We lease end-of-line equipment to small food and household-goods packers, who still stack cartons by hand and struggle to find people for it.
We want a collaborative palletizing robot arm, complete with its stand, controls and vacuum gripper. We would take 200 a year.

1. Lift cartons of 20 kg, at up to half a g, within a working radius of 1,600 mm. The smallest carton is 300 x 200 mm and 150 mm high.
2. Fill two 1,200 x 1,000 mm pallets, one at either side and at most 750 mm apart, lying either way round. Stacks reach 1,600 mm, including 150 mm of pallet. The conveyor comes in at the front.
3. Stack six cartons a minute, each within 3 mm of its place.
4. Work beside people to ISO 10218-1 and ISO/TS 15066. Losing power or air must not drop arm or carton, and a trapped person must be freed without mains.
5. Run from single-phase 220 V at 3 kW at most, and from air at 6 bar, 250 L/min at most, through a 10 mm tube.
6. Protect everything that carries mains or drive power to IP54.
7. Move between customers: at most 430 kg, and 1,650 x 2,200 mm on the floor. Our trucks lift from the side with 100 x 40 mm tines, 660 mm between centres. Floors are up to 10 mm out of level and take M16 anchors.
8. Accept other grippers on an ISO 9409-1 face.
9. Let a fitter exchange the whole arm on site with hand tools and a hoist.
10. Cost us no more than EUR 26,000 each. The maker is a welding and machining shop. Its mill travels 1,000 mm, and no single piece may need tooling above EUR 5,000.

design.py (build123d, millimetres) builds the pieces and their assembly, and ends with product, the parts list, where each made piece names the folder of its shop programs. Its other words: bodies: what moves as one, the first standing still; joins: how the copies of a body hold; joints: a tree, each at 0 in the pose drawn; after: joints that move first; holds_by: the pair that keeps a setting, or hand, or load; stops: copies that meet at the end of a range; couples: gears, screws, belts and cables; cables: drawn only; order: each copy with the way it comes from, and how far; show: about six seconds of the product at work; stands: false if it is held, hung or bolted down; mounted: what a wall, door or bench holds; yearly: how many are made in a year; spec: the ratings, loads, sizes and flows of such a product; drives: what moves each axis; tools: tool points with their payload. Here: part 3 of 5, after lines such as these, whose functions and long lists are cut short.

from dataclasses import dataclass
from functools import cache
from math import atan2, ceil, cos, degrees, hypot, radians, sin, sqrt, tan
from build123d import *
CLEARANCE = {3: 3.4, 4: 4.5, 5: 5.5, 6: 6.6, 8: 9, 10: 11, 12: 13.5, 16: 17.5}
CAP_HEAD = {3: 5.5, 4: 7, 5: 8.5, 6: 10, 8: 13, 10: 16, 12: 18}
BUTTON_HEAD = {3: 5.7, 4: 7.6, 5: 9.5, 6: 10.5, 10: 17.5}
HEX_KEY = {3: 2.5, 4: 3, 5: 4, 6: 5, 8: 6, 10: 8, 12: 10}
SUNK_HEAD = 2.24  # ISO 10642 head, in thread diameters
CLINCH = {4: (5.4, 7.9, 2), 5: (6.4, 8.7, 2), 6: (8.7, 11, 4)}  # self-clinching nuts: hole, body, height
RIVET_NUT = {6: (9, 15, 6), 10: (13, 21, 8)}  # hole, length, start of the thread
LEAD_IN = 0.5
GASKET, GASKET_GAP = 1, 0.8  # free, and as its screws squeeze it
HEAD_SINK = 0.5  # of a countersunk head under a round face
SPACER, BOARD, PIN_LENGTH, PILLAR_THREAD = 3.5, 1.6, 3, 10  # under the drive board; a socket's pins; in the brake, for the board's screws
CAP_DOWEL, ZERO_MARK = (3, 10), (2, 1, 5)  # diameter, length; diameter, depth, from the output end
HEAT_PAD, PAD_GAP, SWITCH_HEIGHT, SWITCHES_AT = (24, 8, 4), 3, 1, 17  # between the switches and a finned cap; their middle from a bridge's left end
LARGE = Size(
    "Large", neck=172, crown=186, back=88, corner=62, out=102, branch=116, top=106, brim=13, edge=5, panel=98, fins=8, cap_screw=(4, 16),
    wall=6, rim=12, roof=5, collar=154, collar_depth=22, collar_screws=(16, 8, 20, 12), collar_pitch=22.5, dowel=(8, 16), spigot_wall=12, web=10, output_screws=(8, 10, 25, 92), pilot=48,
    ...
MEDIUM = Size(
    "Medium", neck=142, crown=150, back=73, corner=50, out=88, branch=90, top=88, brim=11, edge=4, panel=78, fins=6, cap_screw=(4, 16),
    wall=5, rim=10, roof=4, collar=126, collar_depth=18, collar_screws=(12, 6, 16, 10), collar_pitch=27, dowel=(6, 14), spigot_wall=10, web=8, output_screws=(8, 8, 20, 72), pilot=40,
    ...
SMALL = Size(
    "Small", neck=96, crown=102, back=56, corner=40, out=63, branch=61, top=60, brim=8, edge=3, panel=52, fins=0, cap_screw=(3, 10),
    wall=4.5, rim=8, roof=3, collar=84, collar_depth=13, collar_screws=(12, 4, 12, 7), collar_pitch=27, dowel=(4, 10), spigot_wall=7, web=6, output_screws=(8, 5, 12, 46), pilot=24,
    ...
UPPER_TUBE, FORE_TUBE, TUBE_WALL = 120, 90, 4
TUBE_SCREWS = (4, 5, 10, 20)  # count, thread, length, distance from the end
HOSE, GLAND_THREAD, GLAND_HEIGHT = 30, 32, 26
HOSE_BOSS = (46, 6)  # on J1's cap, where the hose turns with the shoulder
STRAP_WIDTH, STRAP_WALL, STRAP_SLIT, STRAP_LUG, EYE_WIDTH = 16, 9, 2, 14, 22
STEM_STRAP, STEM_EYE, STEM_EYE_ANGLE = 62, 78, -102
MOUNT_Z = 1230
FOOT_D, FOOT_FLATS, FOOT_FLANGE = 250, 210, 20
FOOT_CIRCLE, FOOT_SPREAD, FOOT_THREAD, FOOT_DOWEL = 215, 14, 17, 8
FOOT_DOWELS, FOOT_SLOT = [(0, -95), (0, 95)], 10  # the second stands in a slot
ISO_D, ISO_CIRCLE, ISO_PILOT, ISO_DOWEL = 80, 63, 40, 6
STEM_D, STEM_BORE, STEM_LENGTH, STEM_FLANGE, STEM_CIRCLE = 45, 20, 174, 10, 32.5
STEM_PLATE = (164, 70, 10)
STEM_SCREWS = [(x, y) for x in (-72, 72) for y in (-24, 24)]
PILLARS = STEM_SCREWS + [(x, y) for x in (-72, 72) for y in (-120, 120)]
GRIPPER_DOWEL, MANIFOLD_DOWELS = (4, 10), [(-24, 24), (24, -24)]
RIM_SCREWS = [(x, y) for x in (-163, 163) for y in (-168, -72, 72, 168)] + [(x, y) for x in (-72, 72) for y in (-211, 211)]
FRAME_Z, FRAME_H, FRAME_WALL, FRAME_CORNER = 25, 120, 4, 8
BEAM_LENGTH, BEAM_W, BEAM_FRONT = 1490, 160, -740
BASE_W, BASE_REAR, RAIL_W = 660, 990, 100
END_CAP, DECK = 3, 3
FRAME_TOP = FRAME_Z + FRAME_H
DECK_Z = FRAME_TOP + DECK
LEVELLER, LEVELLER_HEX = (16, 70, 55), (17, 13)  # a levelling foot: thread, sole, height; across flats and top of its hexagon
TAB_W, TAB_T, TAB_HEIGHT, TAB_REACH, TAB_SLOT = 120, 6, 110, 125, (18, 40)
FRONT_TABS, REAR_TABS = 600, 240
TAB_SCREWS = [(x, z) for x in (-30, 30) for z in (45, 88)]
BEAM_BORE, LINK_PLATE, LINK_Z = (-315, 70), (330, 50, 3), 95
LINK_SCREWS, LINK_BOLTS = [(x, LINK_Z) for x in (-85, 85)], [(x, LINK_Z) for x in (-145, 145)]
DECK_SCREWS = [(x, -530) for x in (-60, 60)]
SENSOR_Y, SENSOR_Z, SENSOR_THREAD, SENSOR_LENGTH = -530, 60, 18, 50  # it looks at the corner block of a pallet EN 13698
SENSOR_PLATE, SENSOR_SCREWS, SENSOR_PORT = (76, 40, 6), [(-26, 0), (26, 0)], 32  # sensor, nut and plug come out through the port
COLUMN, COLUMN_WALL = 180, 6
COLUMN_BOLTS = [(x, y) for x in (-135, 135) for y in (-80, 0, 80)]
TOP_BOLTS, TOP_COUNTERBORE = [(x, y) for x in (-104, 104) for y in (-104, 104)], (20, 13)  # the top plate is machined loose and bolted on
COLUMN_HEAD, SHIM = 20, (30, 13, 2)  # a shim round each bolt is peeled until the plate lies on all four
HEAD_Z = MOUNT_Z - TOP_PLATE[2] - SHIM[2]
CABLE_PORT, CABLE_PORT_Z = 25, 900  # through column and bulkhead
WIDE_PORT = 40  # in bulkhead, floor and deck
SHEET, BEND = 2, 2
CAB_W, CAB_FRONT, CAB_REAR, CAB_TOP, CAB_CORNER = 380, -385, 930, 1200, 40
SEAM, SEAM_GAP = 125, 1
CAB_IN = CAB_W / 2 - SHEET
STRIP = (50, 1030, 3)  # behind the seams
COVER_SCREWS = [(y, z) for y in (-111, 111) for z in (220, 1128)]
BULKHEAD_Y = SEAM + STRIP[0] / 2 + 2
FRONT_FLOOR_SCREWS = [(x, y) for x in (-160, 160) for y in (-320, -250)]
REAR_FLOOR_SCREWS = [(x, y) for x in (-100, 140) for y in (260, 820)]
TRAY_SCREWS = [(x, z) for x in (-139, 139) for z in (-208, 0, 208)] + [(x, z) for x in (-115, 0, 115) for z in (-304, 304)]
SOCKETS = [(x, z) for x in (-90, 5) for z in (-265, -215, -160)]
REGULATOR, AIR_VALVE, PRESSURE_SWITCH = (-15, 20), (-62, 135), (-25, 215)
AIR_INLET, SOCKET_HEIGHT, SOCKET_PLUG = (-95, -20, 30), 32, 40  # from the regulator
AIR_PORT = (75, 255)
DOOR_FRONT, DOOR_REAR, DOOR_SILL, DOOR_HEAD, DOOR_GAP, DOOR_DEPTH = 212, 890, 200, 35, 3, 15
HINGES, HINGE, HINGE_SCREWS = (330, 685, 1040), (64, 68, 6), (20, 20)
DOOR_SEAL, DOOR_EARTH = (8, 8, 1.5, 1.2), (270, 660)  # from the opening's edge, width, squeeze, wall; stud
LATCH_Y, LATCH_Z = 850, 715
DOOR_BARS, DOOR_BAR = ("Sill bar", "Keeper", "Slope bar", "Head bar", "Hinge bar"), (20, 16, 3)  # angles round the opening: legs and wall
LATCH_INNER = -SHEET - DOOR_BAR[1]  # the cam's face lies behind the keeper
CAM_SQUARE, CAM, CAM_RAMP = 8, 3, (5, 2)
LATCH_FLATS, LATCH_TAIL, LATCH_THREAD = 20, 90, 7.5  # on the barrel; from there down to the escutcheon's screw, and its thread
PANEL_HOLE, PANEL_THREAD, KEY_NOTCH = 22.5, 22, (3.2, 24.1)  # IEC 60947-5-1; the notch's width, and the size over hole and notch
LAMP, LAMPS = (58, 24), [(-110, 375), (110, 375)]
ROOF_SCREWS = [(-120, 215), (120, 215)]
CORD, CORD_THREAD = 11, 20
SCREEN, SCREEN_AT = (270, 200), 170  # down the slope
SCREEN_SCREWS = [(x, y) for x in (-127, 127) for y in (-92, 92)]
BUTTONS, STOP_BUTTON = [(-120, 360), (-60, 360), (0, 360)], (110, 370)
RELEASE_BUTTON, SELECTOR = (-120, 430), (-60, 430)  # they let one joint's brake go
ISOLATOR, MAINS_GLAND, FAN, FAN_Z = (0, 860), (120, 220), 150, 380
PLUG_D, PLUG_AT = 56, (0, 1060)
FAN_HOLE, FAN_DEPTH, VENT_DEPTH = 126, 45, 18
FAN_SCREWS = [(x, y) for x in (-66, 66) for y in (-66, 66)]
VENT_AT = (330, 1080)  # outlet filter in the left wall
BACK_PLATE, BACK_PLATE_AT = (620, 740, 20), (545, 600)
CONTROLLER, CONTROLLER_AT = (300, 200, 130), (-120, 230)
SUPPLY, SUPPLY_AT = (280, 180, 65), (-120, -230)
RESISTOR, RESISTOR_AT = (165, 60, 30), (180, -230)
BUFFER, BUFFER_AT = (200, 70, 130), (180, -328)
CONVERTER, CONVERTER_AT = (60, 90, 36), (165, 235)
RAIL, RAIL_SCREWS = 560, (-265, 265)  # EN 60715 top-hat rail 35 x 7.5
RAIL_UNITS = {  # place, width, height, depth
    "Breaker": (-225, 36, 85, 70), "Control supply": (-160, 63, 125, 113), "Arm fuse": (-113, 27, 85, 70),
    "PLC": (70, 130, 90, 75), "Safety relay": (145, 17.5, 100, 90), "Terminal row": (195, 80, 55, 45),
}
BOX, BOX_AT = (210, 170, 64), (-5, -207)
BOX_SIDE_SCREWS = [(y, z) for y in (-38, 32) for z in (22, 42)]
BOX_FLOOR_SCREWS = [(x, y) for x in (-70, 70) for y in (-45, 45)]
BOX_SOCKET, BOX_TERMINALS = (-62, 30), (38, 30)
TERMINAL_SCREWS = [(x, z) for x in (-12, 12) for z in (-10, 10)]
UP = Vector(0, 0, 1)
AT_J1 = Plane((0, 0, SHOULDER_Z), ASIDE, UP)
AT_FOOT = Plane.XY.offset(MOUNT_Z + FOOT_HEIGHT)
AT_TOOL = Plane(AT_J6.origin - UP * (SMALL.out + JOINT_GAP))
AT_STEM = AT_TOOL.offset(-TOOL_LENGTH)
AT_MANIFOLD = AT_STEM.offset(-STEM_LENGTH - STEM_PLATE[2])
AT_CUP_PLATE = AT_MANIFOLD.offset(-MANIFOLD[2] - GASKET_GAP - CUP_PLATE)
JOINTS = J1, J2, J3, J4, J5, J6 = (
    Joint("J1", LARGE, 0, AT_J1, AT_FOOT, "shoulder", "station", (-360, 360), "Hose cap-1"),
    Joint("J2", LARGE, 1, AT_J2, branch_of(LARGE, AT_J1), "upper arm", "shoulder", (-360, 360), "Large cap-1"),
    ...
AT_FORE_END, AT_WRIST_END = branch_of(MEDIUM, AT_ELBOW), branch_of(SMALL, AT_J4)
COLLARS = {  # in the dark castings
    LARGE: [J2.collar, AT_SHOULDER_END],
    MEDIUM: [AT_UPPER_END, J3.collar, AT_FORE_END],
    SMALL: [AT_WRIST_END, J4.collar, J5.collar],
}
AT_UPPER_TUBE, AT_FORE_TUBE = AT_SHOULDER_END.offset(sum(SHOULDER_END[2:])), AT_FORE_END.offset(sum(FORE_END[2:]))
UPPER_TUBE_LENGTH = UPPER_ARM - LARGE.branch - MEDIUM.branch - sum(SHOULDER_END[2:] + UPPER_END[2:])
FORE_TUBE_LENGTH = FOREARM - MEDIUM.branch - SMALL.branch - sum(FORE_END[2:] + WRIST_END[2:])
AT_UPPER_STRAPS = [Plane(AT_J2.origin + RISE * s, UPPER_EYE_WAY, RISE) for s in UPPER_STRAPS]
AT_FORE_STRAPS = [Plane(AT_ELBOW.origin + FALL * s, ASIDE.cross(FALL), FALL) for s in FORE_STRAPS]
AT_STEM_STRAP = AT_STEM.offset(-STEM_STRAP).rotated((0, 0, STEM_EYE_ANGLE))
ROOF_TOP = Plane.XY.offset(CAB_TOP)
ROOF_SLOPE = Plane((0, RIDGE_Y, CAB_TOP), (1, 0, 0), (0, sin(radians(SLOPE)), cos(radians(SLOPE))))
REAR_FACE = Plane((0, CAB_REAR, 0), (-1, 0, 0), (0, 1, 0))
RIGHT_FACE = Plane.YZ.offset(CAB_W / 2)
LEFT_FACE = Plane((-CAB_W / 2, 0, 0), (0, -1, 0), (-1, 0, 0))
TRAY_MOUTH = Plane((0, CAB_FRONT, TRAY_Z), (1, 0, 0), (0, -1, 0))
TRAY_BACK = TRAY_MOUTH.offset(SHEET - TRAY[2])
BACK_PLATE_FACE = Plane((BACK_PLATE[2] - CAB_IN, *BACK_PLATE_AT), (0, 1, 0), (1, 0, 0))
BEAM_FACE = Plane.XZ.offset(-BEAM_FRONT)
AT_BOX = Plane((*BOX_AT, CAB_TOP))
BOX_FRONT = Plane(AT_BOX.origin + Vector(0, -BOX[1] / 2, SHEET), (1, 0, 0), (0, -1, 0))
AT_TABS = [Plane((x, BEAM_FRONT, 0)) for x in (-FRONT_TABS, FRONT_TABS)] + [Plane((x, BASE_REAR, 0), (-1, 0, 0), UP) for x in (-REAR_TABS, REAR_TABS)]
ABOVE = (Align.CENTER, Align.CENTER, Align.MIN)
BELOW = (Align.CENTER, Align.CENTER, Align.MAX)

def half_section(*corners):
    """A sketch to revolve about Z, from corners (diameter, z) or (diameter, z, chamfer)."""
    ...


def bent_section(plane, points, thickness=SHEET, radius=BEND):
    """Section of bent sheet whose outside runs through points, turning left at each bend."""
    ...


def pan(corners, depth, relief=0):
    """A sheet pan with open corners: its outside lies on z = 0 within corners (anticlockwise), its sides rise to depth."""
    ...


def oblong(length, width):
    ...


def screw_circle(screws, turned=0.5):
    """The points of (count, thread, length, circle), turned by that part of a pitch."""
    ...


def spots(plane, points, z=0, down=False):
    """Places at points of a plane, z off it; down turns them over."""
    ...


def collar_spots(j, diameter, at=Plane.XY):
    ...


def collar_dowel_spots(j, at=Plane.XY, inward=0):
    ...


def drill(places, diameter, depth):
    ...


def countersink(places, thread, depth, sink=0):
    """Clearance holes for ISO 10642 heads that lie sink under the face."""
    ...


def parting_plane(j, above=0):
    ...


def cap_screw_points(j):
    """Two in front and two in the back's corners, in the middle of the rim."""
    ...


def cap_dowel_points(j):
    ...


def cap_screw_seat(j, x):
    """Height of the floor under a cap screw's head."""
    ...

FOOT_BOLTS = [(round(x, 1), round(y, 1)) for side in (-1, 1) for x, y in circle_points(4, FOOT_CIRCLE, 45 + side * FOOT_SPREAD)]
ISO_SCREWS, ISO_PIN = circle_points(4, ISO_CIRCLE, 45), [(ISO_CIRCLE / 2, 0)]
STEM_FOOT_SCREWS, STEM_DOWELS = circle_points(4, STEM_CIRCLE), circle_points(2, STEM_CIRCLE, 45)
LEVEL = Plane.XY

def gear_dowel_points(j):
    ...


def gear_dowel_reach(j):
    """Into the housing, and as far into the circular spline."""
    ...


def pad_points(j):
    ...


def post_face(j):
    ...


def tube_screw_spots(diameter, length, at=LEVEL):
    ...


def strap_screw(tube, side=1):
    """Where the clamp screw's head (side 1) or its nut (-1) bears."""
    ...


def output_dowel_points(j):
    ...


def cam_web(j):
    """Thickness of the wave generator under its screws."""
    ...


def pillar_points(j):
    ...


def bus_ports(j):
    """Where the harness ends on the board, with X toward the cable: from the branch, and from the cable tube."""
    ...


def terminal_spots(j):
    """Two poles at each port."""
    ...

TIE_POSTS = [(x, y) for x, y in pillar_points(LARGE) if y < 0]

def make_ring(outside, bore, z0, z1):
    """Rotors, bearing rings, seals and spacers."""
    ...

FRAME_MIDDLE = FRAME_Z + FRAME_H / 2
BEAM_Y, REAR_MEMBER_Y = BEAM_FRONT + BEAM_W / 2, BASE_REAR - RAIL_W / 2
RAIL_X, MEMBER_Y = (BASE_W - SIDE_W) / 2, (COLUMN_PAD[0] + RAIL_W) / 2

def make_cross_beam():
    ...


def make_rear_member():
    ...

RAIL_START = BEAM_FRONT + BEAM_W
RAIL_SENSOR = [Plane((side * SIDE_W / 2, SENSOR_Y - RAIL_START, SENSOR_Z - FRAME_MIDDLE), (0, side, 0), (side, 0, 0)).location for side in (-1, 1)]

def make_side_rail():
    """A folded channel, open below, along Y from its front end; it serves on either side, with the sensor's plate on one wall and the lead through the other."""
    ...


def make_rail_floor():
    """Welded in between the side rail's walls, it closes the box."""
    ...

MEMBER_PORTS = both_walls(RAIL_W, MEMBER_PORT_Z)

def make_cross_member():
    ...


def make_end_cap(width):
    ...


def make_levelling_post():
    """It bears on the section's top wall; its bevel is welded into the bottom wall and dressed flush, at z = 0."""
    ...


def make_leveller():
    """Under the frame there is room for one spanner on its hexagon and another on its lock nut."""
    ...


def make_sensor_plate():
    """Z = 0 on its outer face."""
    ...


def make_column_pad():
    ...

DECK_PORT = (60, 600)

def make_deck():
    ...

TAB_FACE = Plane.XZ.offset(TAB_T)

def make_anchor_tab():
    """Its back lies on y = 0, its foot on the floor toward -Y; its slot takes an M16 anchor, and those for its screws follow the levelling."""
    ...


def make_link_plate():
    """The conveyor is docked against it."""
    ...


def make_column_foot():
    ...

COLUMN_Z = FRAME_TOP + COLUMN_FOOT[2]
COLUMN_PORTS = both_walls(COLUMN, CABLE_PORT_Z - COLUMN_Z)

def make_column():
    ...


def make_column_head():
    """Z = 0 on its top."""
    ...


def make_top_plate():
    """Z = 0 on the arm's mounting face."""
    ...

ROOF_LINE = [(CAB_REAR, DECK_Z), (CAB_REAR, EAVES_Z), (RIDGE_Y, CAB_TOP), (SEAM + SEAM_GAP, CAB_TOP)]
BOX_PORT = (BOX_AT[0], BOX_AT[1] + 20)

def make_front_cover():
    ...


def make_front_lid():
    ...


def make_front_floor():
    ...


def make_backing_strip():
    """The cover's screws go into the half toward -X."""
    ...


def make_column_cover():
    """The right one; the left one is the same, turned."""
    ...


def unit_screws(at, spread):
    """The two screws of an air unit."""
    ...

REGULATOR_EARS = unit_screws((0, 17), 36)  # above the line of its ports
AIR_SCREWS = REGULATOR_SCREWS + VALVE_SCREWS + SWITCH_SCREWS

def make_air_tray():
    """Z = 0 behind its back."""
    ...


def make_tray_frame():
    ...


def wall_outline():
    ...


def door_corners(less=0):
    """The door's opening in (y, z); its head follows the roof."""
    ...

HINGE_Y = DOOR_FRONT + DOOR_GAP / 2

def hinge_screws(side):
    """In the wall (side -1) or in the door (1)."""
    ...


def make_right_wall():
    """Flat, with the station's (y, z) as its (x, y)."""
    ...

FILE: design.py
def make_left_wall():
    with BuildPart() as part:
        extrude(wall_outline(), amount=SHEET, dir=UP)
        drill(spots(LEVEL, [VENT_AT], SHEET), FAN_HOLE, SHEET)
        drill(spots(Plane((*VENT_AT, SHEET)), FAN_SCREWS), CLINCH[4][0], SHEET)
    return part.part


def keyed_holes(places):
    """Panel holes with the notch that keeps a switch from turning."""
    drill(places, PANEL_HOLE, SHEET)
    with Locations(*places):
        Box(KEY_NOTCH[0], KEY_NOTCH[1] - PANEL_HOLE / 2, SHEET, align=(Align.CENTER, Align.MIN, Align.MAX), mode=Mode.SUBTRACT)


def make_roof():
    """Top, slope and rear face in one sheet."""
    with BuildPart() as part:
        extrude(bent_section(Plane.YZ, ROOF_LINE), amount=CAB_IN, both=True)
        drill(spots(ROOF_TOP, LAMPS), PANEL_HOLE, SHEET)
        keyed_holes(spots(ROOF_SLOPE, [*BUTTONS, STOP_BUTTON, RELEASE_BUTTON, SELECTOR]) + spots(REAR_FACE, [ISOLATOR]))
        drill(spots(REAR_FACE, [MAINS_GLAND]), CORD_THREAD + 0.5, SHEET)
        drill(spots(ROOF_TOP, ROOF_SCREWS), CLINCH[6][0], SHEET)
        with BuildSketch(ROOF_SLOPE):
            with Locations((0, SCREEN_AT)):
                RectangleRounded(SCREEN[0] - 30, SCREEN[1] - 30, 2)
        extrude(amount=-SHEET, mode=Mode.SUBTRACT)
        drill(spots(ROOF_SLOPE, [(x, y + SCREEN_AT) for x, y in SCREEN_SCREWS]), CLINCH[4][0], SHEET)
        drill(spots(REAR_FACE, [(0, FAN_Z)]), FAN_HOLE, SHEET)
        drill(spots(REAR_FACE, [(x, y + FAN_Z) for x, y in FAN_SCREWS]), CLINCH[4][0], SHEET)
    return part.part


BULKHEAD_FACE = Plane.XZ.offset(-BULKHEAD_Y - SHEET)
BULKHEAD_PORTS = [(x, CABLE_PORT_Z) for x in (-130, 0, 130)]

def make_bulkhead():
    """Flat, with the station's (x, z) as its (x, y)."""
    with BuildPart() as part:
        with BuildSketch():
            with Locations((0, (DECK_Z + CAB_TOP - SHEET) / 2)):
                Rectangle(2 * CAB_IN, CAB_TOP - SHEET - DECK_Z)
        extrude(amount=SHEET)
        drill(spots(LEVEL, BULKHEAD_PORTS, SHEET), WIDE_PORT, SHEET)
    return part.part


def make_cabinet_floor():
    front, rear = BULKHEAD_Y + SHEET, CAB_REAR - SHEET
    with BuildPart() as part:
        with BuildSketch():
            with Locations((0, (front + rear) / 2)):
                Rectangle(2 * CAB_IN, rear - front)
        extrude(amount=SHEET)
        drill(spots(LEVEL, REAR_FLOOR_SCREWS, SHEET), CLEARANCE[6], SHEET)
        drill(spots(LEVEL, [DECK_PORT], SHEET), WIDE_PORT, SHEET)
    return part.part


def ear_screws(size, at=(0, 0)):
    """Screws through the ears at both ends of an electrical unit."""
    rows = (0,) if size[1] < 100 else (20 - size[1] / 2, size[1] / 2 - 20)
    return [(at[0] + side * (size[0] / 2 + 8), at[1] + y) for side in (-1, 1) for y in rows]


EAR_SCREWS = [point for unit in ((CONTROLLER, CONTROLLER_AT), (SUPPLY, SUPPLY_AT), (RESISTOR, RESISTOR_AT), (BUFFER, BUFFER_AT), (CONVERTER, CONVERTER_AT)) for point in ear_screws(*unit)]
EARTH_STUD = (260, -120)


def make_back_plate():
    """A channel that stands on the left wall; z = 0 on its face."""
    width, height, depth = BACK_PLATE
    with BuildPart() as part:
        extrude(bent_section(Plane.XZ, [(width / 2, -depth), (width / 2, 0), (-width / 2, 0), (-width / 2, -depth)]), amount=height / 2, both=True)
        drill(spots(LEVEL, EAR_SCREWS + [(x, 0) for x in RAIL_SCREWS]), CLINCH[4][0], SHEET)
        drill(spots(LEVEL, [EARTH_STUD]), 5, SHEET)
    return part.part


DOOR_FACE = Plane((CAB_W / 2, 0, 0), (0, -1, 0), (-1, 0, 0))


def make_door():
    """Z = 0 on its face; its (x, y) are the station's (-y, z). Its open corners lie outside the seal."""
    with BuildPart() as part:
        add(pan([(-y, z) for y, z in reversed(door_corners(DOOR_GAP))], DOOR_DEPTH, relief=2))
        drill(spots(LEVEL, [(-y, z) for y, z in hinge_screws(1)], SHEET), CLINCH[5][0], SHEET)
        with BuildSketch():
            with Locations((-LATCH_Y, LATCH_Z)):
                Circle(PANEL_HOLE / 2)
                Rectangle(LATCH_FLATS + 0.3, LATCH_FLATS + 0.3, mode=Mode.INTERSECT)
        extrude(amount=SHEET, mode=Mode.SUBTRACT)
        drill(spots(LEVEL, [(-LATCH_Y, LATCH_Z - LATCH_TAIL)], SHEET), CLEARANCE[4], SHEET)
        drill(spots(LEVEL, [(-DOOR_EARTH[0], DOOR_EARTH[1])], SHEET), 5, SHEET)
    return part.part


def door_band(outer, inner, z):
    with BuildSketch(LEVEL.offset(z)) as band:
        Polygon(*door_corners(outer), align=None)
        Polygon(*door_corners(inner), align=None, mode=Mode.SUBTRACT)
    return band.sketch


def make_door_seal():
    """A hollow section on the door's inner face, which presses on the bars; z = 0 on the door's face. Drawn free."""
    start, width, squeeze, wall = DOOR_SEAL
    height = DOOR_DEPTH - SHEET + squeeze
    with BuildPart() as part:
        extrude(door_band(start, start + width, -SHEET), amount=-height)
        extrude(door_band(start + wall, start + width - wall, -SHEET - wall), amount=2 * wall - height, mode=Mode.SUBTRACT)
    return part.part


def door_bar(name):
    """Its place behind the right wall, its length, and the mitres at its ends."""
    corners, k = [Vector(*corner, -SHEET - DOOR_BAR[1]) for corner in door_corners(-DOOR_BAR[2])], DOOR_BARS.index(name)
    before, along, after = (corners[(k + n + 1) % len(corners)] - corners[(k + n) % len(corners)] for n in (-1, 0, 1))
    return RIGHT_FACE.location * Plane(corners[k], along, UP).location, along.length, (before.get_angle(along) / 2, along.get_angle(after) / 2)


def make_door_bar(name):
    """An angle of the frame that the door shuts on; the latch's cam reaches behind the keeper."""
    (width, depth, wall), (_, length, mitres) = DOOR_BAR, door_bar(name)
    start, end = (width * tan(radians(mitre)) for mitre in mitres)
    with BuildPart() as part:
        with BuildSketch():
            Polygon((0, 0), (length, 0), (length - end, width), (start, width), align=None)
        extrude(amount=depth)
        with Locations((0, wall, wall)):
            Box(length, width, depth, align=Align.MIN, mode=Mode.SUBTRACT)
    return part.part


def box_side_spots(x):
    return [Location((side * x, y, z), (0, 90 * side, 0)) for side in (-1, 1) for y, z in BOX_SIDE_SCREWS]


def make_box_bracket():
    half = BOX[0] / 2 - SHEET
    with BuildPart() as part:
        extrude(bent_section(Plane.XZ, [(-half, BOX[2] - 8), (-half, 0), (half, 0), (half, BOX[2] - 8)]), amount=BOX[1] / 2 - 25, both=True)
        drill(spots(LEVEL, BOX_FLOOR_SCREWS, SHEET), CLEARANCE[4], SHEET)
        drill(spots(LEVEL, [(0, BOX_PORT[1] - BOX_AT[1])], SHEET), CABLE_PORT, SHEET)
        drill(box_side_spots(half), CLINCH[4][0], SHEET)
    return part.part


BOX_TERMINAL_SCREWS = [(BOX_TERMINALS[0] + x, BOX_TERMINALS[1] + z) for x, z in TERMINAL_SCREWS]


def make_box_hood():
    front = Plane((0, -BOX[1] / 2, SHEET), (1, 0, 0), (0, -1, 0))
    with BuildPart() as part:
        with Locations(Location((0, 0, SHEET + BOX[2]), (180, 0, 0))):
            add(pan(oblong(*BOX[:2]), BOX[2]))
        drill(box_side_spots(BOX[0] / 2) + spots(front, BOX_TERMINAL_SCREWS), CLEARANCE[4], SHEET)
        drill(spots(front, [BOX_SOCKET]), PANEL_HOLE, SHEET)
    return part.part


# ---------------------------------------------------------------- bought parts of the station; z = 0 on the face that carries each


def panel_barrel(length=14, diameter=PANEL_THREAD):
    Cylinder(diameter / 2, length, align=BELOW)


def keyed_barrel(length):
    """With the lug that stands in the panel's notch."""
    panel_barrel(length)
    Box(KEY_NOTCH[0] - 0.3, KEY_NOTCH[1] - PANEL_HOLE / 2 - 0.3, SHEET - 0.2, align=(Align.CENTER, Align.MIN, Align.MAX))


@cache
def make_panel_nut(thread=PANEL_THREAD):
    with BuildPart() as part:
        with BuildSketch():
            RegularPolygon(thread / 2 + 2.5, 6, major_radius=False)
            Circle(thread / 2, mode=Mode.SUBTRACT)
        extrude(amount=4)
    return part.part


def make_lamp_base():
    with BuildPart() as part:
        panel_barrel()
        Cylinder(LAMP[0] / 2, LAMP[1], align=ABOVE)
    return part.part


def make_lamp_dome():
    with BuildPart() as part:
        with Locations((0, 0, LAMP[1])):
            Sphere(LAMP[0] / 2 - 1, arc_size1=0, align=None)
    return part.part


def make_port_grommet(hole, wall):
    """It lines a hole in the wall that lies under z = 0."""
    bore, lip = hole - 4, hole + 3
    with BuildPart() as part:
        revolve(half_section((bore, -wall - 2, LEAD_IN), (hole, -wall - 2), (lip, -wall), (hole, -wall), (hole, 0), (lip, 0), (lip, 2, LEAD_IN), (bore, 2, LEAD_IN)), Axis.Z)
    return part.part


def make_button():
    with BuildPart() as part:
        keyed_barrel(40)
        revolve(half_section((0, 0), (29, 0), (29, 8, 1), (23, 8), (23, 11, 1), (0, 11)), Axis.Z)
    return part.part


def make_release_button():
    """Its cap lies sunk in a guard."""
    with BuildPart() as part:
        keyed_barrel(40)
        revolve(half_section((0, 0), (30, 0), (30, 18, 1), (25, 18), (25, 8), (23, 8), (23, 11, 1), (0, 11)), Axis.Z)
    return part.part


def make_selector():
    with BuildPart() as part:
        keyed_barrel(40)
        revolve(half_section((0, 0), (29, 0), (29, 8, 1), (23, 8), (23, 13, 1), (0, 13)), Axis.Z)
        Box(7, 20, 26, align=ABOVE)
    return part.part


def make_stop_button():
    with BuildPart() as part:
        keyed_barrel(40)
        revolve(half_section((0, 0), (30, 0), (30, 10), (22, 10), (22, 20), (40, 22), (40, 32, 4), (0, 34)), Axis.Z)
    return part.part


def make_isolator():
    with BuildPart() as part:
        keyed_barrel(50)
        Box(64, 64, 10, align=ABOVE)
        Cylinder(26, 22, align=ABOVE)
        Box(12, 54, 38, align=ABOVE)
    return part.part


def make_gland(thread, bore):
    with BuildPart() as part:
        revolve(half_section((bore, -12), (thread, -12), (thread, 0), (thread + 8, 0), (thread + 8, 8), (thread + 4, 8), (thread + 4, GLAND_HEIGHT, 2), (bore, GLAND_HEIGHT)), Axis.Z)
    return part.part


def make_socket():
    with BuildPart() as part:
        panel_barrel()
        revolve(half_section((0, 0), (28, 0), (28, 4), (20, 4), (20, 18), (23, 18), (23, SOCKET_HEIGHT, 2), (0, SOCKET_HEIGHT)), Axis.Z)
        drill([Pos(0, 0, SOCKET_HEIGHT)], 12, 9)
    return part.part


def make_socket_plug():
    """IEC 61076-2-101, M12; z = 0 on the socket's end."""
    with BuildPart() as part:
        revolve(half_section((0, -8), (12, -8, LEAD_IN), (12, 0), (18, 0), (18, 12, 1), (15, 12), (15, 28), (9, SOCKET_PLUG), (0, SOCKET_PLUG)), Axis.Z)
    return part.part


def make_pendant_socket():
    with BuildPart() as part:
        panel_barrel()
        with BuildSketch():
            RectangleRounded(44, 32, 4)
        extrude(amount=26)
        with BuildSketch(LEVEL.offset(26)):
            RectangleRounded(24, 14, 2)
        extrude(amount=-8, mode=Mode.SUBTRACT)
    return part.part


def make_box_terminals():
    """Behind the box's front, which lies at z = 0 to -2."""
    with BuildPart() as part:
        with Locations((0, 0, -SHEET)):
            Box(44, 34, 18, align=BELOW)
        drill(spots(LEVEL, TERMINAL_SCREWS, -SHEET), 4, 9)
    return part.part


def make_screen():
    with BuildPart() as part:
        with BuildSketch():
            RectangleRounded(*SCREEN, 6)
        extrude(amount=6)
        with Locations((0, 0, 6)):
            Box(222, 140, 1, align=BELOW, mode=Mode.SUBTRACT)
        Box(SCREEN[0] - 34, SCREEN[1] - 34, 36, align=BELOW)
        drill(spots(LEVEL, SCREEN_SCREWS, 6), CLEARANCE[4], 6)
    return part.part


def make_filter(depth):
    """The fan or the outlet; the mat behind the louvres is left out."""
    with BuildPart() as part:
        with BuildSketch():
            RectangleRounded(FAN, FAN, 6)
        extrude(amount=6)
        Cylinder(FAN_HOLE / 2 - 2, depth, align=BELOW)
        with Locations((0, 0, 6)), GridLocations(0, 11, 1, 9):
            Box(68, 6, depth + 6, align=BELOW, mode=Mode.SUBTRACT)
        drill(spots(LEVEL, FAN_SCREWS, 6), CLEARANCE[4], 6)
    return part.part


def ears(length, width, screws):
    Box(length, width, SHEET, align=ABOVE)
    drill(spots(LEVEL, screws, SHEET), CLEARANCE[4], SHEET)


def make_electrical_unit(size):
    """Controller, supply, battery buffer, converter or braking resistor."""
    with BuildPart() as part:
        ears(size[0] + 32, size[1], ear_screws(size))
        Box(*size, align=ABOVE)
    return part.part


def make_din_rail():
    with BuildPart() as part:
        with BuildSketch(Plane.YZ):
            Polygon((0, 0), (13.5, 0), (13.5, 6.5), (17.5, 6.5), (17.5, 7.5), (12.5, 7.5), (12.5, 1), (0, 1), align=None)
            mirror(about=Plane.YZ)
        extrude(amount=RAIL / 2, both=True)
        drill(spots(LEVEL, [(x, 0) for x in RAIL_SCREWS], 1), CLEARANCE[4], 1)
    return part.part


def make_rail_unit(width, height, depth):
    """A device that clips on the rail."""
    with BuildPart() as part:
        with BuildSketch(Plane.YZ):
            Polygon((0, 7.5), (17.5, 7.5), (17.5, 6.5), (15.5, 6.5), (15.5, 3), (height / 2, 3), (height / 2, depth * 0.7), (22.5, depth * 0.7), (22.5, depth), (0, depth), align=None)
            mirror(about=Plane.YZ)
        extrude(amount=width / 2, both=True)
    return part.part


def make_regulator():
    """Filter regulator: knob above, bowl below, gauge in front, and the shut-off with its lever and inlet elbow at the left."""
    x, y, z = AIR_INLET
    with BuildPart() as part:
        ears(88, 46, REGULATOR_EARS)
        with Locations((0, 0, SHEET)):
            Box(50, 46, 56, align=ABOVE)
        with Locations(Location((0, 0, 32), (-90, 0, 0))):
            Cylinder(17, 75, align=ABOVE)
            Cylinder(20, 105, align=BELOW)
            Cylinder(5, 125, align=BELOW)
        Cylinder(18, 74, align=ABOVE)
        with Locations(Location((0, 0, z), (0, -90, 0))):
            Cylinder(9, -x, align=ABOVE)
        with Locations(Location((x, y, z), (-90, 0, 0))):
            Cylinder(10, 10 - y, align=ABOVE)
        with Locations((-55, 0, z)):
            Box(26, 24, 26)
            Cylinder(5, 20, align=ABOVE)
        with Locations((-55, 0, z + 20)):
            Box(38, 9, 5, align=ABOVE)
    return part.part


def make_air_valve():
    with BuildPart() as part:
        ears(116, 24, unit_screws((0, 0), 50))
        Box(52, 44, 50, align=ABOVE)
        Box(82, 30, 40, align=ABOVE)
        with Locations(*[Location((x, 0, 28), (90, 0, 0)) for x in (-14, 14)]):
            Cylinder(8, 80)
    return part.part


def make_pressure_switch():
    with BuildPart() as part:
        ears(68, 20, unit_screws((0, 0), 26))
        Box(34, 34, 44, align=ABOVE)
        with Locations(Location((0, 0, 24), (-90, 0, 0))):
            Cylinder(14, 55, align=ABOVE)
    return part.part


def make_pallet_sensor():
    """Its lens is flush with the plate; its rear end is a connector IEC 61076-2-101, M12."""
    with BuildPart() as part:
        panel_barrel(SENSOR_LENGTH - 10, SENSOR_THREAD)
        panel_barrel(SENSOR_LENGTH, 12)
    return part.part


def make_sensor_plug():
    """Z = 0 on the sensor's end."""
    with BuildPart() as part:
        revolve(half_section((0, 0), (12, 0), (12, -8), (15, -8, LEAD_IN), (15, 22), (9, SOCKET_PLUG - 8), (0, SOCKET_PLUG - 8)), Axis.Z)
    return part.part


def make_hinge_leaf(side):
    """The wall's leaf (side -1) has the pin, the door's leaf (1) the middle knuckle."""
    width, height, thick = HINGE
    along_pin = Location((0, 0, thick + 1), (90, 0, 0))
    with BuildPart() as part:
        with Locations((side * (width / 4 + 0.5), 0)):
            Box(width / 2 - 1, height, thick, align=ABOVE)
        with Locations(along_pin):
            Cylinder(6.2, height, mode=Mode.SUBTRACT)
            if side > 0:
                Cylinder(6, height / 2 - 0.2)
            else:
                Cylinder(6, height)
                Cylinder(6.2, height / 2, mode=Mode.SUBTRACT)
        with Locations(*([(side * 5, 0)] if side > 0 else [(side * 5, y * height * 3 / 8) for y in (-1, 1)])):
            Box(6, height / 2 - 0.2 if side > 0 else height / 4, thick, align=ABOVE)
        with Locations(along_pin):
            Cylinder(2.55 if side > 0 else 2.5, height, mode=Mode.SUBTRACT if side > 0 else Mode.ADD)
        countersink(spots(LEVEL, [(side * HINGE_SCREWS[0], k * HINGE_SCREWS[1]) for k in (-1, 1)], thick), 5, thick)
    return part.part


def make_latch_plate():
    """The lock's barrel with its long escutcheon; four flats, and a screw from inside under the handle's tip, keep it from turning."""
    with BuildPart() as part:
        panel_barrel(-LATCH_INNER)
        Box(LATCH_FLATS, LATCH_FLATS, -LATCH_INNER, align=BELOW, mode=Mode.INTERSECT)
        with BuildSketch():
            with Locations((0, -45)):
                RectangleRounded(30, 130, 5)
        extrude(amount=5)
        with Locations((0, -LATCH_TAIL)):
            Cylinder(5, LATCH_THREAD + 1.5, align=ABOVE)
        drill(spots(LEVEL, [(0, -LATCH_TAIL)], down=True), 4, LATCH_THREAD)
        drill([Pos(0, 0, 5)], 12.1, 30)
    return part.part


def make_latch_lever():
    """Handle and spindle, with the key's cylinder in front and a square for the cam."""
    with BuildPart() as part:
        revolve(half_section((0, LATCH_INNER), (12, LATCH_INNER), (12, 5), (20, 5), (20, 18, 2), (0, 18)), Axis.Z)
        with BuildSketch(LEVEL.offset(10)):
            with Locations((0, -45)):
                SlotOverall(105, 15, rotation=90)
        extrude(amount=7)
        with Locations((0, 0, 18)):
            Cylinder(6, 1, align=ABOVE)
            Box(1.5, 8, 8, mode=Mode.SUBTRACT)
        with Locations((0, 0, LATCH_INNER)):
            Box(CAM_SQUARE, CAM_SQUARE, CAM - 0.2, align=BELOW)
        drill(spots(LEVEL, [(0, 0)], LATCH_INNER - CAM, down=True), 5, 12)
    return part.part


def make_latch_cam():
    """It reaches behind the keeper; its ramp draws the door onto the seal."""
    with BuildPart() as part:
        with BuildSketch(LEVEL.offset(LATCH_INNER)):
            with Locations((17.5, 0)):
                SlotOverall(55, 20)
        extrude(amount=-CAM)
        front = part.faces().sort_by(Axis.Z)[-1]
        chamfer(front.edges(), *CAM_RAMP, reference=front)
        with Locations((0, 0, LATCH_INNER)):
            Box(CAM_SQUARE + 0.1, CAM_SQUARE + 0.1, CAM, align=BELOW, mode=Mode.SUBTRACT)
    return part.part


def make_mains_plug():
    """IEC 60309, 16 A; the cable leaves at z = 0."""
    with BuildPart() as part:
        revolve(half_section((0, 0), (26, 0, 2), (30, 25), (50, 45), (50, 85), (PLUG_D, 85), (PLUG_D, 92), (43.5, 92), (43.5, 128), (0, 128)), Axis.Z)
    return part.part


# ---------------------------------------------------------------- standard parts


def hex_socket(across, z, depth):
    with BuildSketch(LEVEL.offset(z)) as socket:
        RegularPolygon(across / 2, 6, major_radius=False)
    extrude(socket.sketch, amount=-depth, mode=Mode.SUBTRACT)


@cache
def make_cap_screw(thread, length):
    with BuildPart() as part:
        revolve(half_section((0, -length), (thread, -length, 0.3), (thread, 0), (CAP_HEAD[thread], 0), (CAP_HEAD[thread], thread, thread / 10), (0, thread)), Axis.Z)
        hex_socket(HEX_KEY[thread], thread, 0.55 * thread)
    return part.part


@cache
def make_button_screw(thread, length):
    head, height = BUTTON_HEAD[thread], 0.55 * thread
    with BuildPart() as part:
        revolve(half_section((0, -length), (thread, -length, 0.3), (thread, 0), (head, 0), (head, 0.15 * height), (0.8 * head, 0.6 * height), (0.45 * head, height), (0, height)), Axis.Z)
        hex_socket(0.6 * thread, height, 0.6 * height)
    return part.part


@cache
def make_sunk_screw(thread, length):
    head = SUNK_HEAD * thread
    with BuildPart() as part:
        revolve(half_section((0, -length), (thread, -length, 0.3), (thread, (thread - head) / 2), (head, 0), (0, 0)), Axis.Z)
        hex_socket(0.62 * thread, 0, 0.4 * thread)
    return part.part


@cache
def make_set_screw(thread, length):
    with BuildPart() as part:
        revolve(half_section((0, -length), (thread, -length, 0.25), (thread, 0), (0, 0)), Axis.Z)
        hex_socket(0.45 * thread, 0, 0.6 * thread)
    return part.part


def make_nut(thread, across, height):
    with BuildPart() as part:
        with BuildSketch():
            RegularPolygon(across / 2, 6, major_radius=False)
            Circle(thread / 2, mode=Mode.SUBTRACT)
        extrude(amount=height)
    return part.part


@cache
def make_clinch_nut(thread):
    hole, body, height = CLINCH[thread]
    with BuildPart() as part:
        revolve(half_section((thread, -0.9), (hole, -0.9), (hole, 0), (body, 0), (body, height), (thread, height)), Axis.Z)
    return part.part


@cache
def make_rivet_nut(thread):
    """Flush with z = 0; without the bulge that setting raises behind the wall."""
    hole, length, start = RIVET_NUT[thread]
    with BuildPart() as part:
        revolve(half_section((thread + 1, 0), (hole, 0), (hole, -length, LEAD_IN), (thread, -length), (thread, -start), (thread + 1, -start)), Axis.Z)
    return part.part


def make_stud(thread, length):
    with BuildPart() as part:
        revolve(half_section((0, 0), (thread, 0), (thread, length, 0.6), (0, length)), Axis.Z)
    return part.part


@cache
def make_dowel(diameter, length):
    with BuildPart() as part:
        revolve(half_section((0, 0), (diameter, 0, diameter / 10), (diameter, length, diameter / 10), (0, length)), Axis.Z)
    return part.part

# ---------------------------------------------------------------- where the copies go


def placed(shape, places):
    return [(place.location if isinstance(place, Plane) else place) * shape for place in places]


def in_housings(j, shape, places=(Pos(),)):
    """Copies in each joint of that size, placed from its housing."""
    return [joint.at.location * place * shape for joint in JOINTS if joint.size == j for place in places]


def on_outputs(j, shape, places=(Pos(),)):
    return [joint.output.location * place * shape for joint in JOINTS if joint.size == j for place in places]


def cap_screw_spots(j):
    return [Pos(x, y, cap_screw_seat(j, x)) for x, y in cap_screw_points(j)]


def gear_screw_spots(j):
    return spots(LEVEL, screw_circle(j.gear_screws), j.z_head, down=True)


def output_screw_spots(j):
    return spots(LEVEL, screw_circle(j.output_screws), j.z_out - j.web, down=True)


def cam_screw_spots(j):
    return spots(LEVEL, screw_circle(j.cam_screws), j.z_cam - cam_web(j), down=True)


def brake_screw_spots(j):
    return spots(LEVEL, screw_circle(j.brake_screws), j.z_pillars)


def board_post_spots(j):
    """Under each pair of terminals, or as near as the output ring allows: they take the push of the screwdriver."""
    middles = [(port * Pos(-pole.lug[1], 0, -j.z_board - BOARD)).position for pole, port in zip(j.poles, bus_ports(j))]
    return [Pos(middle.normalized() * max(middle.length, j.ring / 2 + 4.5) + UP * (j.z_board - SPACER)) for middle in middles]


def spacer_spots(j):
    return spots(LEVEL, pillar_points(j), j.z_reader + BOARD)


def sunk_dowels(j, *collars):
    """Their outer ends lie under the collar's face."""
    return [spot for collar in collars for spot in collar_dowel_spots(j, collar, j.dowel[1] + HEAD_SINK)]


def cap_dowel_spots(j):
    return spots(LEVEL, cap_dowel_points(j), j.parting(0) - CAP_DOWEL[1] / 2)


def gear_dowel_spots(j):
    return spots(LEVEL, gear_dowel_points(j), j.z_gear - gear_dowel_reach(j))


def output_dowel_spots(j):
    return spots(LEVEL, output_dowel_points(j), j.z_out - j.web)


def board_screw_spots(j):
    return spots(LEVEL, [point for point in pillar_points(j) if point not in TIE_POSTS], j.z_board + BOARD)


def groove_spots(groove):
    return [Pos(0, 0, sum(groove[2:]) / 2)]


def pole_places(pole):
    """Each terminal of that kind, with its joint."""
    return [(joint, joint.at.location * spot) for joint in JOINTS for kind, spot in terminal_spots(joint.size) if kind == pole]


def on_poles(pole, shape, z=0):
    return [place * Pos(0, 0, z) * shape for _, place in pole_places(pole)]


def pad_spots(j):
    return spots(LEVEL, pad_points(j), post_face(j) - PAD_GAP / 2)


def gasket_spots(j):
    return [parting_plane(j, (GASKET_GAP - GASKET) / 2).location]


def grommet_spots(j):
    return [Pos(0, 0, j.z_tube[1]), Location((0, 0, j.z_out - j.web), (180, 0, 0))]


def collar_screw_spots(j):
    return [spot for collar in COLLARS[j] for spot in collar_spots(j, j.neck - 2 * HEAD_SINK, collar)]


def behind(places):
    """For the nuts of panel parts."""
    return [place * Location((0, 0, -SHEET), (180, 0, 0)) for place in places]


AT_RAILS = [Pos(side * RAIL_X, RAIL_START, FRAME_MIDDLE) for side in (-1, 1)]
AT_MEMBERS = [Pos(0, side * MEMBER_Y, FRAME_MIDDLE) for side in (-1, 1)]
AT_BEAM_CAPS = [Plane((side * (BEAM_LENGTH / 2 - END_CAP), BEAM_Y, FRAME_MIDDLE), (0, 1, 0), (side, 0, 0)) for side in (-1, 1)]
AT_REAR_CAPS = [Plane((side * (BASE_W / 2 - END_CAP), REAR_MEMBER_Y, FRAME_MIDDLE), (0, 1, 0), (side, 0, 0)) for side in (-1, 1)]
AT_LEVELLERS = [Pos(side * x, y) for x, y in ((FRONT_TABS, BEAM_Y), (RAIL_X, 0), (REAR_TABS, REAR_MEMBER_Y)) for side in (-1, 1)]
AT_POSTS = [place * Pos(0, 0, FRAME_Z) for place in AT_LEVELLERS]
AT_TAB_SCREWS = [tab.location * spot for tab in AT_TABS for spot in spots(TAB_FACE, TAB_SCREWS)]
AT_SENSORS = [rail * port * Pos(0, 0, SENSOR_PLATE[2]) for rail, port in zip(AT_RAILS, RAIL_SENSOR)]
AT_SENSOR_NUTS, AT_SENSOR_PLUGS = ([place * Location((0, 0, -z), (180, 0, 0)) for place in AT_SENSORS] for z in (SENSOR_PLATE[2], SENSOR_LENGTH))
BOTH_SIDES = [Rot(0, 0, 0), Rot(0, 0, 180)]
AT_STRIPS = [turn * Plane((CAB_IN - STRIP[2], side * SEAM, (DECK_Z + CAB_TOP) / 2), (0, side, 0), (1, 0, 0)).location for turn in BOTH_SIDES for side in (-1, 1)]
AT_COVER_SCREWS = [turn * spot for turn in BOTH_SIDES for spot in spots(RIGHT_FACE, COVER_SCREWS)]
AT_FLOOR_SCREWS = spots(LEVEL, REAR_FLOOR_SCREWS + FRONT_FLOOR_SCREWS, DECK_Z + SHEET)
GROMMETS = {  # hole, wall, places
    "Bulkhead grommet": (WIDE_PORT, SHEET, spots(BULKHEAD_FACE, BULKHEAD_PORTS, SHEET)),
    "Deck grommet": (WIDE_PORT, DECK + SHEET, spots(LEVEL, [DECK_PORT], DECK_Z + SHEET)),
    "Column grommet": (CABLE_PORT, COLUMN_WALL, [Pos(0, 0, COLUMN_Z) * port for port in COLUMN_PORTS]),
    "Frame grommet": (CABLE_PORT, FRAME_WALL, [member * port for member in AT_MEMBERS for port in MEMBER_PORTS]),
    "Rail grommet": (SENSOR_PORT, FRAME_WALL, [rail * port for rail, port in zip(AT_RAILS, RAIL_SENSOR[::-1])]),
    "Lid grommet": (CABLE_PORT, 2 * SHEET, spots(ROOF_TOP, [BOX_PORT], SHEET)),
}
AT_HINGES = spots(RIGHT_FACE, [(HINGE_Y, z) for z in HINGES])
AT_EARTHS = spots(BACK_PLATE_FACE, [EARTH_STUD]) + spots(RIGHT_FACE, [DOOR_EARTH], -SHEET, down=True)
AT_LATCH = spots(RIGHT_FACE, [(LATCH_Y, LATCH_Z)])
AT_LAMPS, AT_BUTTONS, AT_STOP = spots(ROOF_TOP, LAMPS), spots(ROOF_SLOPE, BUTTONS), spots(ROOF_SLOPE, [STOP_BUTTON])
AT_RELEASE, AT_SELECTOR = spots(ROOF_SLOPE, [RELEASE_BUTTON]), spots(ROOF_SLOPE, [SELECTOR])
AT_ISOLATOR, AT_GLANDS = spots(REAR_FACE, [ISOLATOR]), spots(REAR_FACE, [MAINS_GLAND]) + spots(TRAY_BACK, [AIR_PORT])
AT_SOCKETS, AT_PENDANT_SOCKET = spots(TRAY_BACK, SOCKETS), spots(BOX_FRONT, [BOX_SOCKET])
AT_SOCKET_PLUGS = spots(TRAY_BACK, SOCKETS[2:4], SOCKET_HEIGHT)
AT_BASE_SOCKET, AT_HOSE_GLAND = Location((0, 0, MOUNT_Z), (180, 0, 0)), AT_J1.offset(LARGE.top + HOSE_BOSS[1])
PANEL_PARTS = {
    "Lamp base": AT_LAMPS, "Button": AT_BUTTONS, "Stop button": AT_STOP, "Release button": AT_RELEASE, "Joint selector": AT_SELECTOR, "Isolator": AT_ISOLATOR,
    "Socket": AT_SOCKETS, "Pendant socket": AT_PENDANT_SOCKET, "Latch plate": AT_LATCH,
}
AT_SCREEN, AT_FAN = spots(ROOF_SLOPE, [(0, SCREEN_AT)])[0], spots(REAR_FACE, [(0, FAN_Z)])[0]
AT_VENT = spots(LEFT_FACE, [(-VENT_AT[0], VENT_AT[1])])[0]
AT_HOSE_END = AT_STEM_STRAP.location * Pos(STEM_EYE, 0, -STRAP_WIDTH / 2)
AT_PLUG = Location((*PLUG_AT, PLUG_D / 2), (0, 90, 0))
AT_STRAP_SCREWS = [
    (strap.location, tube) for straps, tube in ((AT_UPPER_STRAPS, UPPER_TUBE), (AT_FORE_STRAPS, FORE_TUBE), ([AT_STEM_STRAP], STEM_D)) for strap in straps
]
AT_TUBE_SCREWS = tube_screw_spots(UPPER_TUBE - 2 * HEAD_SINK, UPPER_TUBE_LENGTH, AT_UPPER_TUBE) + tube_screw_spots(FORE_TUBE - 2 * HEAD_SINK, FORE_TUBE_LENGTH, AT_FORE_TUBE)

# The screws of station and gripper: standard, thread, length, places. All screws in arm and gripper are set with a locking sealant.
SCREWS = {
    "Tab screw": ("ISO7380", 10, 25, AT_TAB_SCREWS),
    "Link screw": ("ISO7380", 6, 16, spots(BEAM_FACE, LINK_SCREWS, LINK_PLATE[2])),
    "Link bolt": ("ISO7380", 10, 25, spots(BEAM_FACE, LINK_BOLTS, LINK_PLATE[2])),
    "Deck screw": ("ISO7380", 6, 8, spots(LEVEL, DECK_SCREWS, DECK_Z)),
    "Sensor screw": ("ISO10642", 6, 20, [spot for place in AT_SENSORS for spot in spots(Plane(place), SENSOR_SCREWS)]),
    "Top bolt": ("ISO4762", 12, 35, spots(LEVEL, TOP_BOLTS, MOUNT_Z - TOP_COUNTERBORE[1])),
    "Column bolt": ("ISO4762", 12, 40, spots(LEVEL, COLUMN_BOLTS, COLUMN_Z)),
    "Floor screw": ("ISO7380", 6, 10, AT_FLOOR_SCREWS),
    "Cover screw": ("ISO7380", 4, 8, AT_COVER_SCREWS),
    "Roof screw": ("ISO7380", 6, 8, spots(ROOF_TOP, ROOF_SCREWS)),
    "Tray screw": ("ISO7380", 4, 8, spots(TRAY_MOUTH, TRAY_SCREWS, SHEET)),
    "Valve screw": ("ISO7380", 4, 8, spots(TRAY_BACK, AIR_SCREWS, SHEET)),
    "Screen screw": ("ISO7380", 4, 10, [AT_SCREEN * spot for spot in spots(LEVEL, SCREEN_SCREWS, 6)]),
    "Fan screw": ("ISO7380", 4, 10, [AT_FAN * spot for spot in spots(LEVEL, FAN_SCREWS, 6)]),
    "Vent screw": ("ISO7380", 4, 10, [AT_VENT * spot for spot in spots(LEVEL, FAN_SCREWS, 6)]),
    "Latch screw": ("ISO7380", 5, 10, spots(RIGHT_FACE, [(LATCH_Y, LATCH_Z)], LATCH_INNER - CAM, down=True)),
    "Escutcheon screw": ("ISO7380", 4, 8, spots(RIGHT_FACE, [(LATCH_Y, LATCH_Z - LATCH_TAIL)], -SHEET, down=True)),
    "Unit screw": ("ISO7380", 4, 8, spots(BACK_PLATE_FACE, EAR_SCREWS, SHEET)),
    "Rail screw": ("ISO7380", 4, 8, spots(BACK_PLATE_FACE, [(x, 0) for x in RAIL_SCREWS], 1)),
    "Hinge screw": ("ISO10642", 5, 12, spots(RIGHT_FACE, hinge_screws(-1) + hinge_screws(1), HINGE[2])),
    "Bracket screw": ("ISO7380", 4, 8, spots(AT_BOX, BOX_FLOOR_SCREWS, SHEET)),
    "Hood screw": ("ISO7380", 4, 8, [AT_BOX.location * spot for spot in box_side_spots(BOX[0] / 2)]),
    "Terminal screw": ("ISO7380", 4, 10, spots(BOX_FRONT, BOX_TERMINAL_SCREWS)),
    "Foot bolt": ("ISO4762", 10, 35, spots(LEVEL, FOOT_BOLTS, MOUNT_Z + FOOT_FLANGE)),
    "Foot screw": ("ISO10642", *LARGE.collar_screws[1:3], collar_spots(LARGE, LARGE.neck - 2 * HEAD_SINK, AT_FOOT)),
    "Flange screw": ("ISO10642", *SMALL.collar_screws[1:3], collar_spots(SMALL, SMALL.neck - 2 * HEAD_SINK, AT_TOOL)),
    "Tube screw": ("ISO10642", *TUBE_SCREWS[1:3], AT_TUBE_SCREWS),
    "Strap screw": ("ISO4762", 4, 20, [strap * strap_screw(tube) for strap, tube in AT_STRAP_SCREWS]),
    "Stem screw": ("ISO4762", 6, 20, spots(AT_STEM, ISO_SCREWS, -STEM_FLANGE, down=True)),
    "Stem foot screw": ("ISO10642", 6, 20, spots(AT_MANIFOLD, STEM_FOOT_SCREWS, HEAD_SINK, down=True)),
    "Manifold screw": ("ISO4762", 6, 20, spots(AT_MANIFOLD, STEM_SCREWS, STEM_PLATE[2])),
    "Cup plate screw": ("ISO7380", 4, 12, spots(AT_CUP_PLATE, RIM_SCREWS + PILLARS, down=True)),
}
DOWELS = {  # diameter and length, the piece that they are pressed into, places
    "Foot dowel": ((FOOT_DOWEL, 20), "Top plate-1", spots(LEVEL, FOOT_DOWELS, MOUNT_Z - 11)),
    "Foot collar dowel": (LARGE.dowel, "Foot-1", sunk_dowels(LARGE, AT_FOOT)),
    "Elbow dowel": (MEDIUM.dowel, "Elbow piece-1", sunk_dowels(MEDIUM, J3.collar, AT_FORE_END)),
    "Flange dowel": (SMALL.dowel, "Tool flange-1", sunk_dowels(SMALL, AT_TOOL)),
    "Tool dowel": ((ISO_DOWEL, 12), "Stem-1", spots(AT_STEM, ISO_PIN, -6)),
    "Gripper dowel": (GRIPPER_DOWEL, "Stem plate-1", spots(AT_MANIFOLD, STEM_DOWELS, STEM_PLATE[2] - 6) + spots(AT_MANIFOLD, MANIFOLD_DOWELS, 6, down=True)),
}
# No screw's thread is cut in sheet or in a tube's wall. For each kind of screw: from its seat to its nut, and the pieces that carry the nuts, in equal shares
CLINCHED = {
    "Floor screw": (SHEET + DECK, ["Deck-1"]),
    "Deck screw": (DECK, ["Deck-1"]),
    "Cover screw": (SHEET + STRIP[2], [f"Backing strip-{k}" for k in (1, 2, 3, 4)]),
    "Roof screw": (SHEET, ["Roof-1"]),
    "Tray screw": (2 * SHEET, ["Front cover-1"]),
    "Valve screw": (2 * SHEET, ["Air tray-1"]),
    "Screen screw": (6 + SHEET, ["Roof-1"]),
    "Fan screw": (6 + SHEET, ["Roof-1"]),
    "Vent screw": (6 + SHEET, ["Left wall-1"]),
    "Unit screw": (2 * SHEET, ["Back plate-1"]),
    "Rail screw": (1 + SHEET, ["Back plate-1"]),
    "Hinge screw": (HINGE[2] + SHEET, ["Right wall-1", "Door-1"]),
    "Bracket screw": (2 * SHEET, ["Front lid-1"]),
    "Hood screw": (2 * SHEET, ["Box bracket-1"]),
}
RIVETED = {
    "Tab screw": (TAB_T, ["Cross beam-1", "Rear member-1"]),
    "Link screw": (LINK_PLATE[2], ["Cross beam-1"]),
    "Link bolt": (LINK_PLATE[2], ["Cross beam-1"]),
    "Sensor screw": (SENSOR_PLATE[2], ["Side rail-1", "Side rail-2"]),
}
NUTS, NUTS_IN = {}, {}  # places by piece; copies and their places by carrier
for kind, table, turn in (("clinch", CLINCHED, 180), ("rivet", RIVETED, 0)):
    for screw, (grip, carriers) in table.items():
        _, thread, _, places = SCREWS[screw]
        nut = f"M{thread} {kind} nut"
        for k, place in enumerate(places):
            NUTS.setdefault(nut, []).append(place * Location((0, 0, -grip), (turn, 0, 0)))
            NUTS_IN.setdefault(carriers[k * len(carriers) // len(places)], {})[f"{nut}-{len(NUTS[nut])}"] = NUTS[nut][-1]
MAKE_SCREW = {"ISO4762": make_cap_screw, "ISO7380": make_button_screw, "ISO10642": make_sunk_screw}


def grommets(name):
    hole, wall, places = GROMMETS[name]
    return placed(make_port_grommet(hole, wall), places)


def dowels(name):
    size, _, places = DOWELS[name]
    return placed(make_dowel(*size), places)


def rail_unit(name):
    place, *size = RAIL_UNITS[name]
    return BACK_PLATE_FACE.location * Pos(place, 0) * make_rail_unit(*size)


def screws(name):
    standard, thread, length, places = SCREWS[name]
    return placed(MAKE_SCREW[standard](thread, length), places)


if __name__ == "__main__":
    assembly = Compound(children=[
        Pos() * make_cross_beam(),  # Cross beam-1
        *placed(make_side_rail(), AT_RAILS),  # Side rail
        *placed(make_rail_floor(), AT_RAILS),  # Rail floor
        Pos() * make_rear_member(),  # Rear member-1
        *placed(make_cross_member(), AT_MEMBERS),  # Cross member
        *placed(make_end_cap(BEAM_W), AT_BEAM_CAPS),  # Beam cap
        *placed(make_end_cap(RAIL_W), AT_REAR_CAPS),  # Rear cap
        *placed(make_levelling_post(), AT_POSTS),  # Levelling post
        *placed(make_leveller(), AT_LEVELLERS),  # Levelling foot
        *placed(make_nut(LEVELLER[0], 24, 8), [place * Rot(180, 0, 0) for place in AT_POSTS]),  # Levelling nut
        Pos(0, 0, FRAME_TOP) * make_column_pad(),  # Column pad-1
        Pos(0, 0, FRAME_TOP) * make_deck(),  # Deck-1
        *placed(make_anchor_tab(), AT_TABS),  # Anchor tab
        BEAM_FACE.location * Pos(0, LINK_Z) * make_link_plate(),  # Link plate-1
        *placed(make_sensor_plate(), AT_SENSORS),  # Sensor plate
        *placed(make_pallet_sensor(), AT_SENSORS),  # Pallet sensor
        *placed(make_nut(SENSOR_THREAD, 24, 4), AT_SENSOR_NUTS),  # Sensor nut
        *placed(make_sensor_plug(), AT_SENSOR_PLUGS),  # Sensor plug
        Pos(0, 0, FRAME_TOP) * make_column_foot(),  # Column foot-1
        Pos(0, 0, COLUMN_Z) * make_column(),  # Column-1
        Pos(0, 0, HEAD_Z) * make_column_head(),  # Column head-1
        *placed(make_ring(*SHIM[:2], 0, SHIM[2]), spots(LEVEL, TOP_BOLTS, HEAD_Z)),  # Shim
        Pos(0, 0, MOUNT_Z) * make_top_plate(),  # Top plate-1
        *screws("Tab screw"),  # Tab screw
        *screws("Link screw"),  # Link screw
        *screws("Link bolt"),  # Link bolt
        *screws("Deck screw"),  # Deck screw
        *screws("Sensor screw"),  # Sensor screw
        *screws("Top bolt"),  # Top bolt
        *screws("Column bolt"),  # Column bolt
        Pos() * make_front_cover(),  # Front cover-1
        Pos(0, 0, CAB_TOP - SHEET) * make_front_lid(),  # Front lid-1
        Pos(0, 0, DECK_Z) * make_front_floor(),  # Front floor-1
        *placed(make_backing_strip(), AT_STRIPS),  # Backing strip
        *placed(make_column_cover(), BOTH_SIDES),  # Column cover
        TRAY_BACK.offset(-SHEET).location * make_air_tray(),  # Air tray-1
        TRAY_MOUTH.location * make_tray_frame(),  # Tray frame-1
        TRAY_BACK.location * Pos(REGULATOR) * make_regulator(),  # Filter regulator-1
        TRAY_BACK.location * Pos(AIR_VALVE) * make_air_valve(),  # Air valve-1
        TRAY_BACK.location * Pos(PRESSURE_SWITCH) * make_pressure_switch(),  # Pressure switch-1
        *placed(make_socket(), AT_SOCKETS),  # Socket
        *placed(make_socket_plug(), AT_SOCKET_PLUGS),  # Socket plug
        RIGHT_FACE.offset(-SHEET).location * make_right_wall(),  # Right wall-1
        RIGHT_FACE.offset(-CAB_W).location * make_left_wall(),  # Left wall-1
        Pos() * make_roof(),  # Roof-1
        BULKHEAD_FACE.location * make_bulkhead(),  # Bulkhead-1
        Pos(0, 0, DECK_Z) * make_cabinet_floor(),  # Cabinet floor-1
        BACK_PLATE_FACE.location * make_back_plate(),  # Back plate-1
        *placed(make_stud(5, 16), [at * Pos(0, 0, -SHEET) for at in AT_EARTHS]),  # Earth stud
        *placed(make_ring(10, 5.3, 0, 1), AT_EARTHS),  # Earth lug
        *placed(make_nut(5, 8, 4.7), [at * Pos(0, 0, 1) for at in AT_EARTHS]),  # Earth nut
        *placed(make_clinch_nut(4), NUTS["M4 clinch nut"]),  # M4 clinch nut
        *placed(make_clinch_nut(5), NUTS["M5 clinch nut"]),  # M5 clinch nut
        *placed(make_clinch_nut(6), NUTS["M6 clinch nut"]),  # M6 clinch nut
        *placed(make_rivet_nut(6), NUTS["M6 rivet nut"]),  # M6 rivet nut
        *placed(make_rivet_nut(10), NUTS["M10 rivet nut"]),  # M10 rivet nut
        door_bar("Sill bar")[0] * make_door_bar("Sill bar"),  # Sill bar-1
        door_bar("Keeper")[0] * make_door_bar("Keeper"),  # Keeper-1
        door_bar("Slope bar")[0] * make_door_bar("Slope bar"),  # Slope bar-1
        door_bar("Head bar")[0] * make_door_bar("Head bar"),  # Head bar-1
        door_bar("Hinge bar")[0] * make_door_bar("Hinge bar"),  # Hinge bar-1
        RIGHT_FACE.location * make_door_seal(),  # Door seal-1
        DOOR_FACE.location * make_door(),  # Door-1
        *placed(make_hinge_leaf(-1), AT_HINGES),  # Wall hinge leaf
        *placed(make_hinge_leaf(1), AT_HINGES),  # Door hinge leaf
        *placed(make_latch_plate(), AT_LATCH),  # Latch plate
        *placed(make_latch_lever(), AT_LATCH),  # Latch lever
        *placed(make_latch_cam(), AT_LATCH),  # Latch cam
        *placed(make_lamp_base(), AT_LAMPS),  # Lamp base
        AT_LAMPS[0] * make_lamp_dome(),  # Amber dome-1
        AT_LAMPS[1] * make_lamp_dome(),  # Clear dome-1
        *placed(make_button(), AT_BUTTONS),  # Button
        *placed(make_stop_button(), AT_STOP),  # Stop button
        *placed(make_release_button(), AT_RELEASE),  # Release button
        *placed(make_selector(), AT_SELECTOR),  # Joint selector
        *placed(make_isolator(), AT_ISOLATOR),  # Isolator
        AT_GLANDS[0] * make_gland(CORD_THREAD, CORD),  # Mains gland-1
        AT_GLANDS[1] * make_gland(CORD_THREAD, 14),  # Air gland-1
        *placed(make_panel_nut(CORD_THREAD), behind(AT_GLANDS)),  # Gland nut
        AT_HOSE_GLAND.location * make_gland(GLAND_THREAD, HOSE - 2),  # Hose gland-1
        AT_HOSE_END * Rot(180, 0, 0) * make_panel_nut(GLAND_THREAD),  # Hose gland nut-1
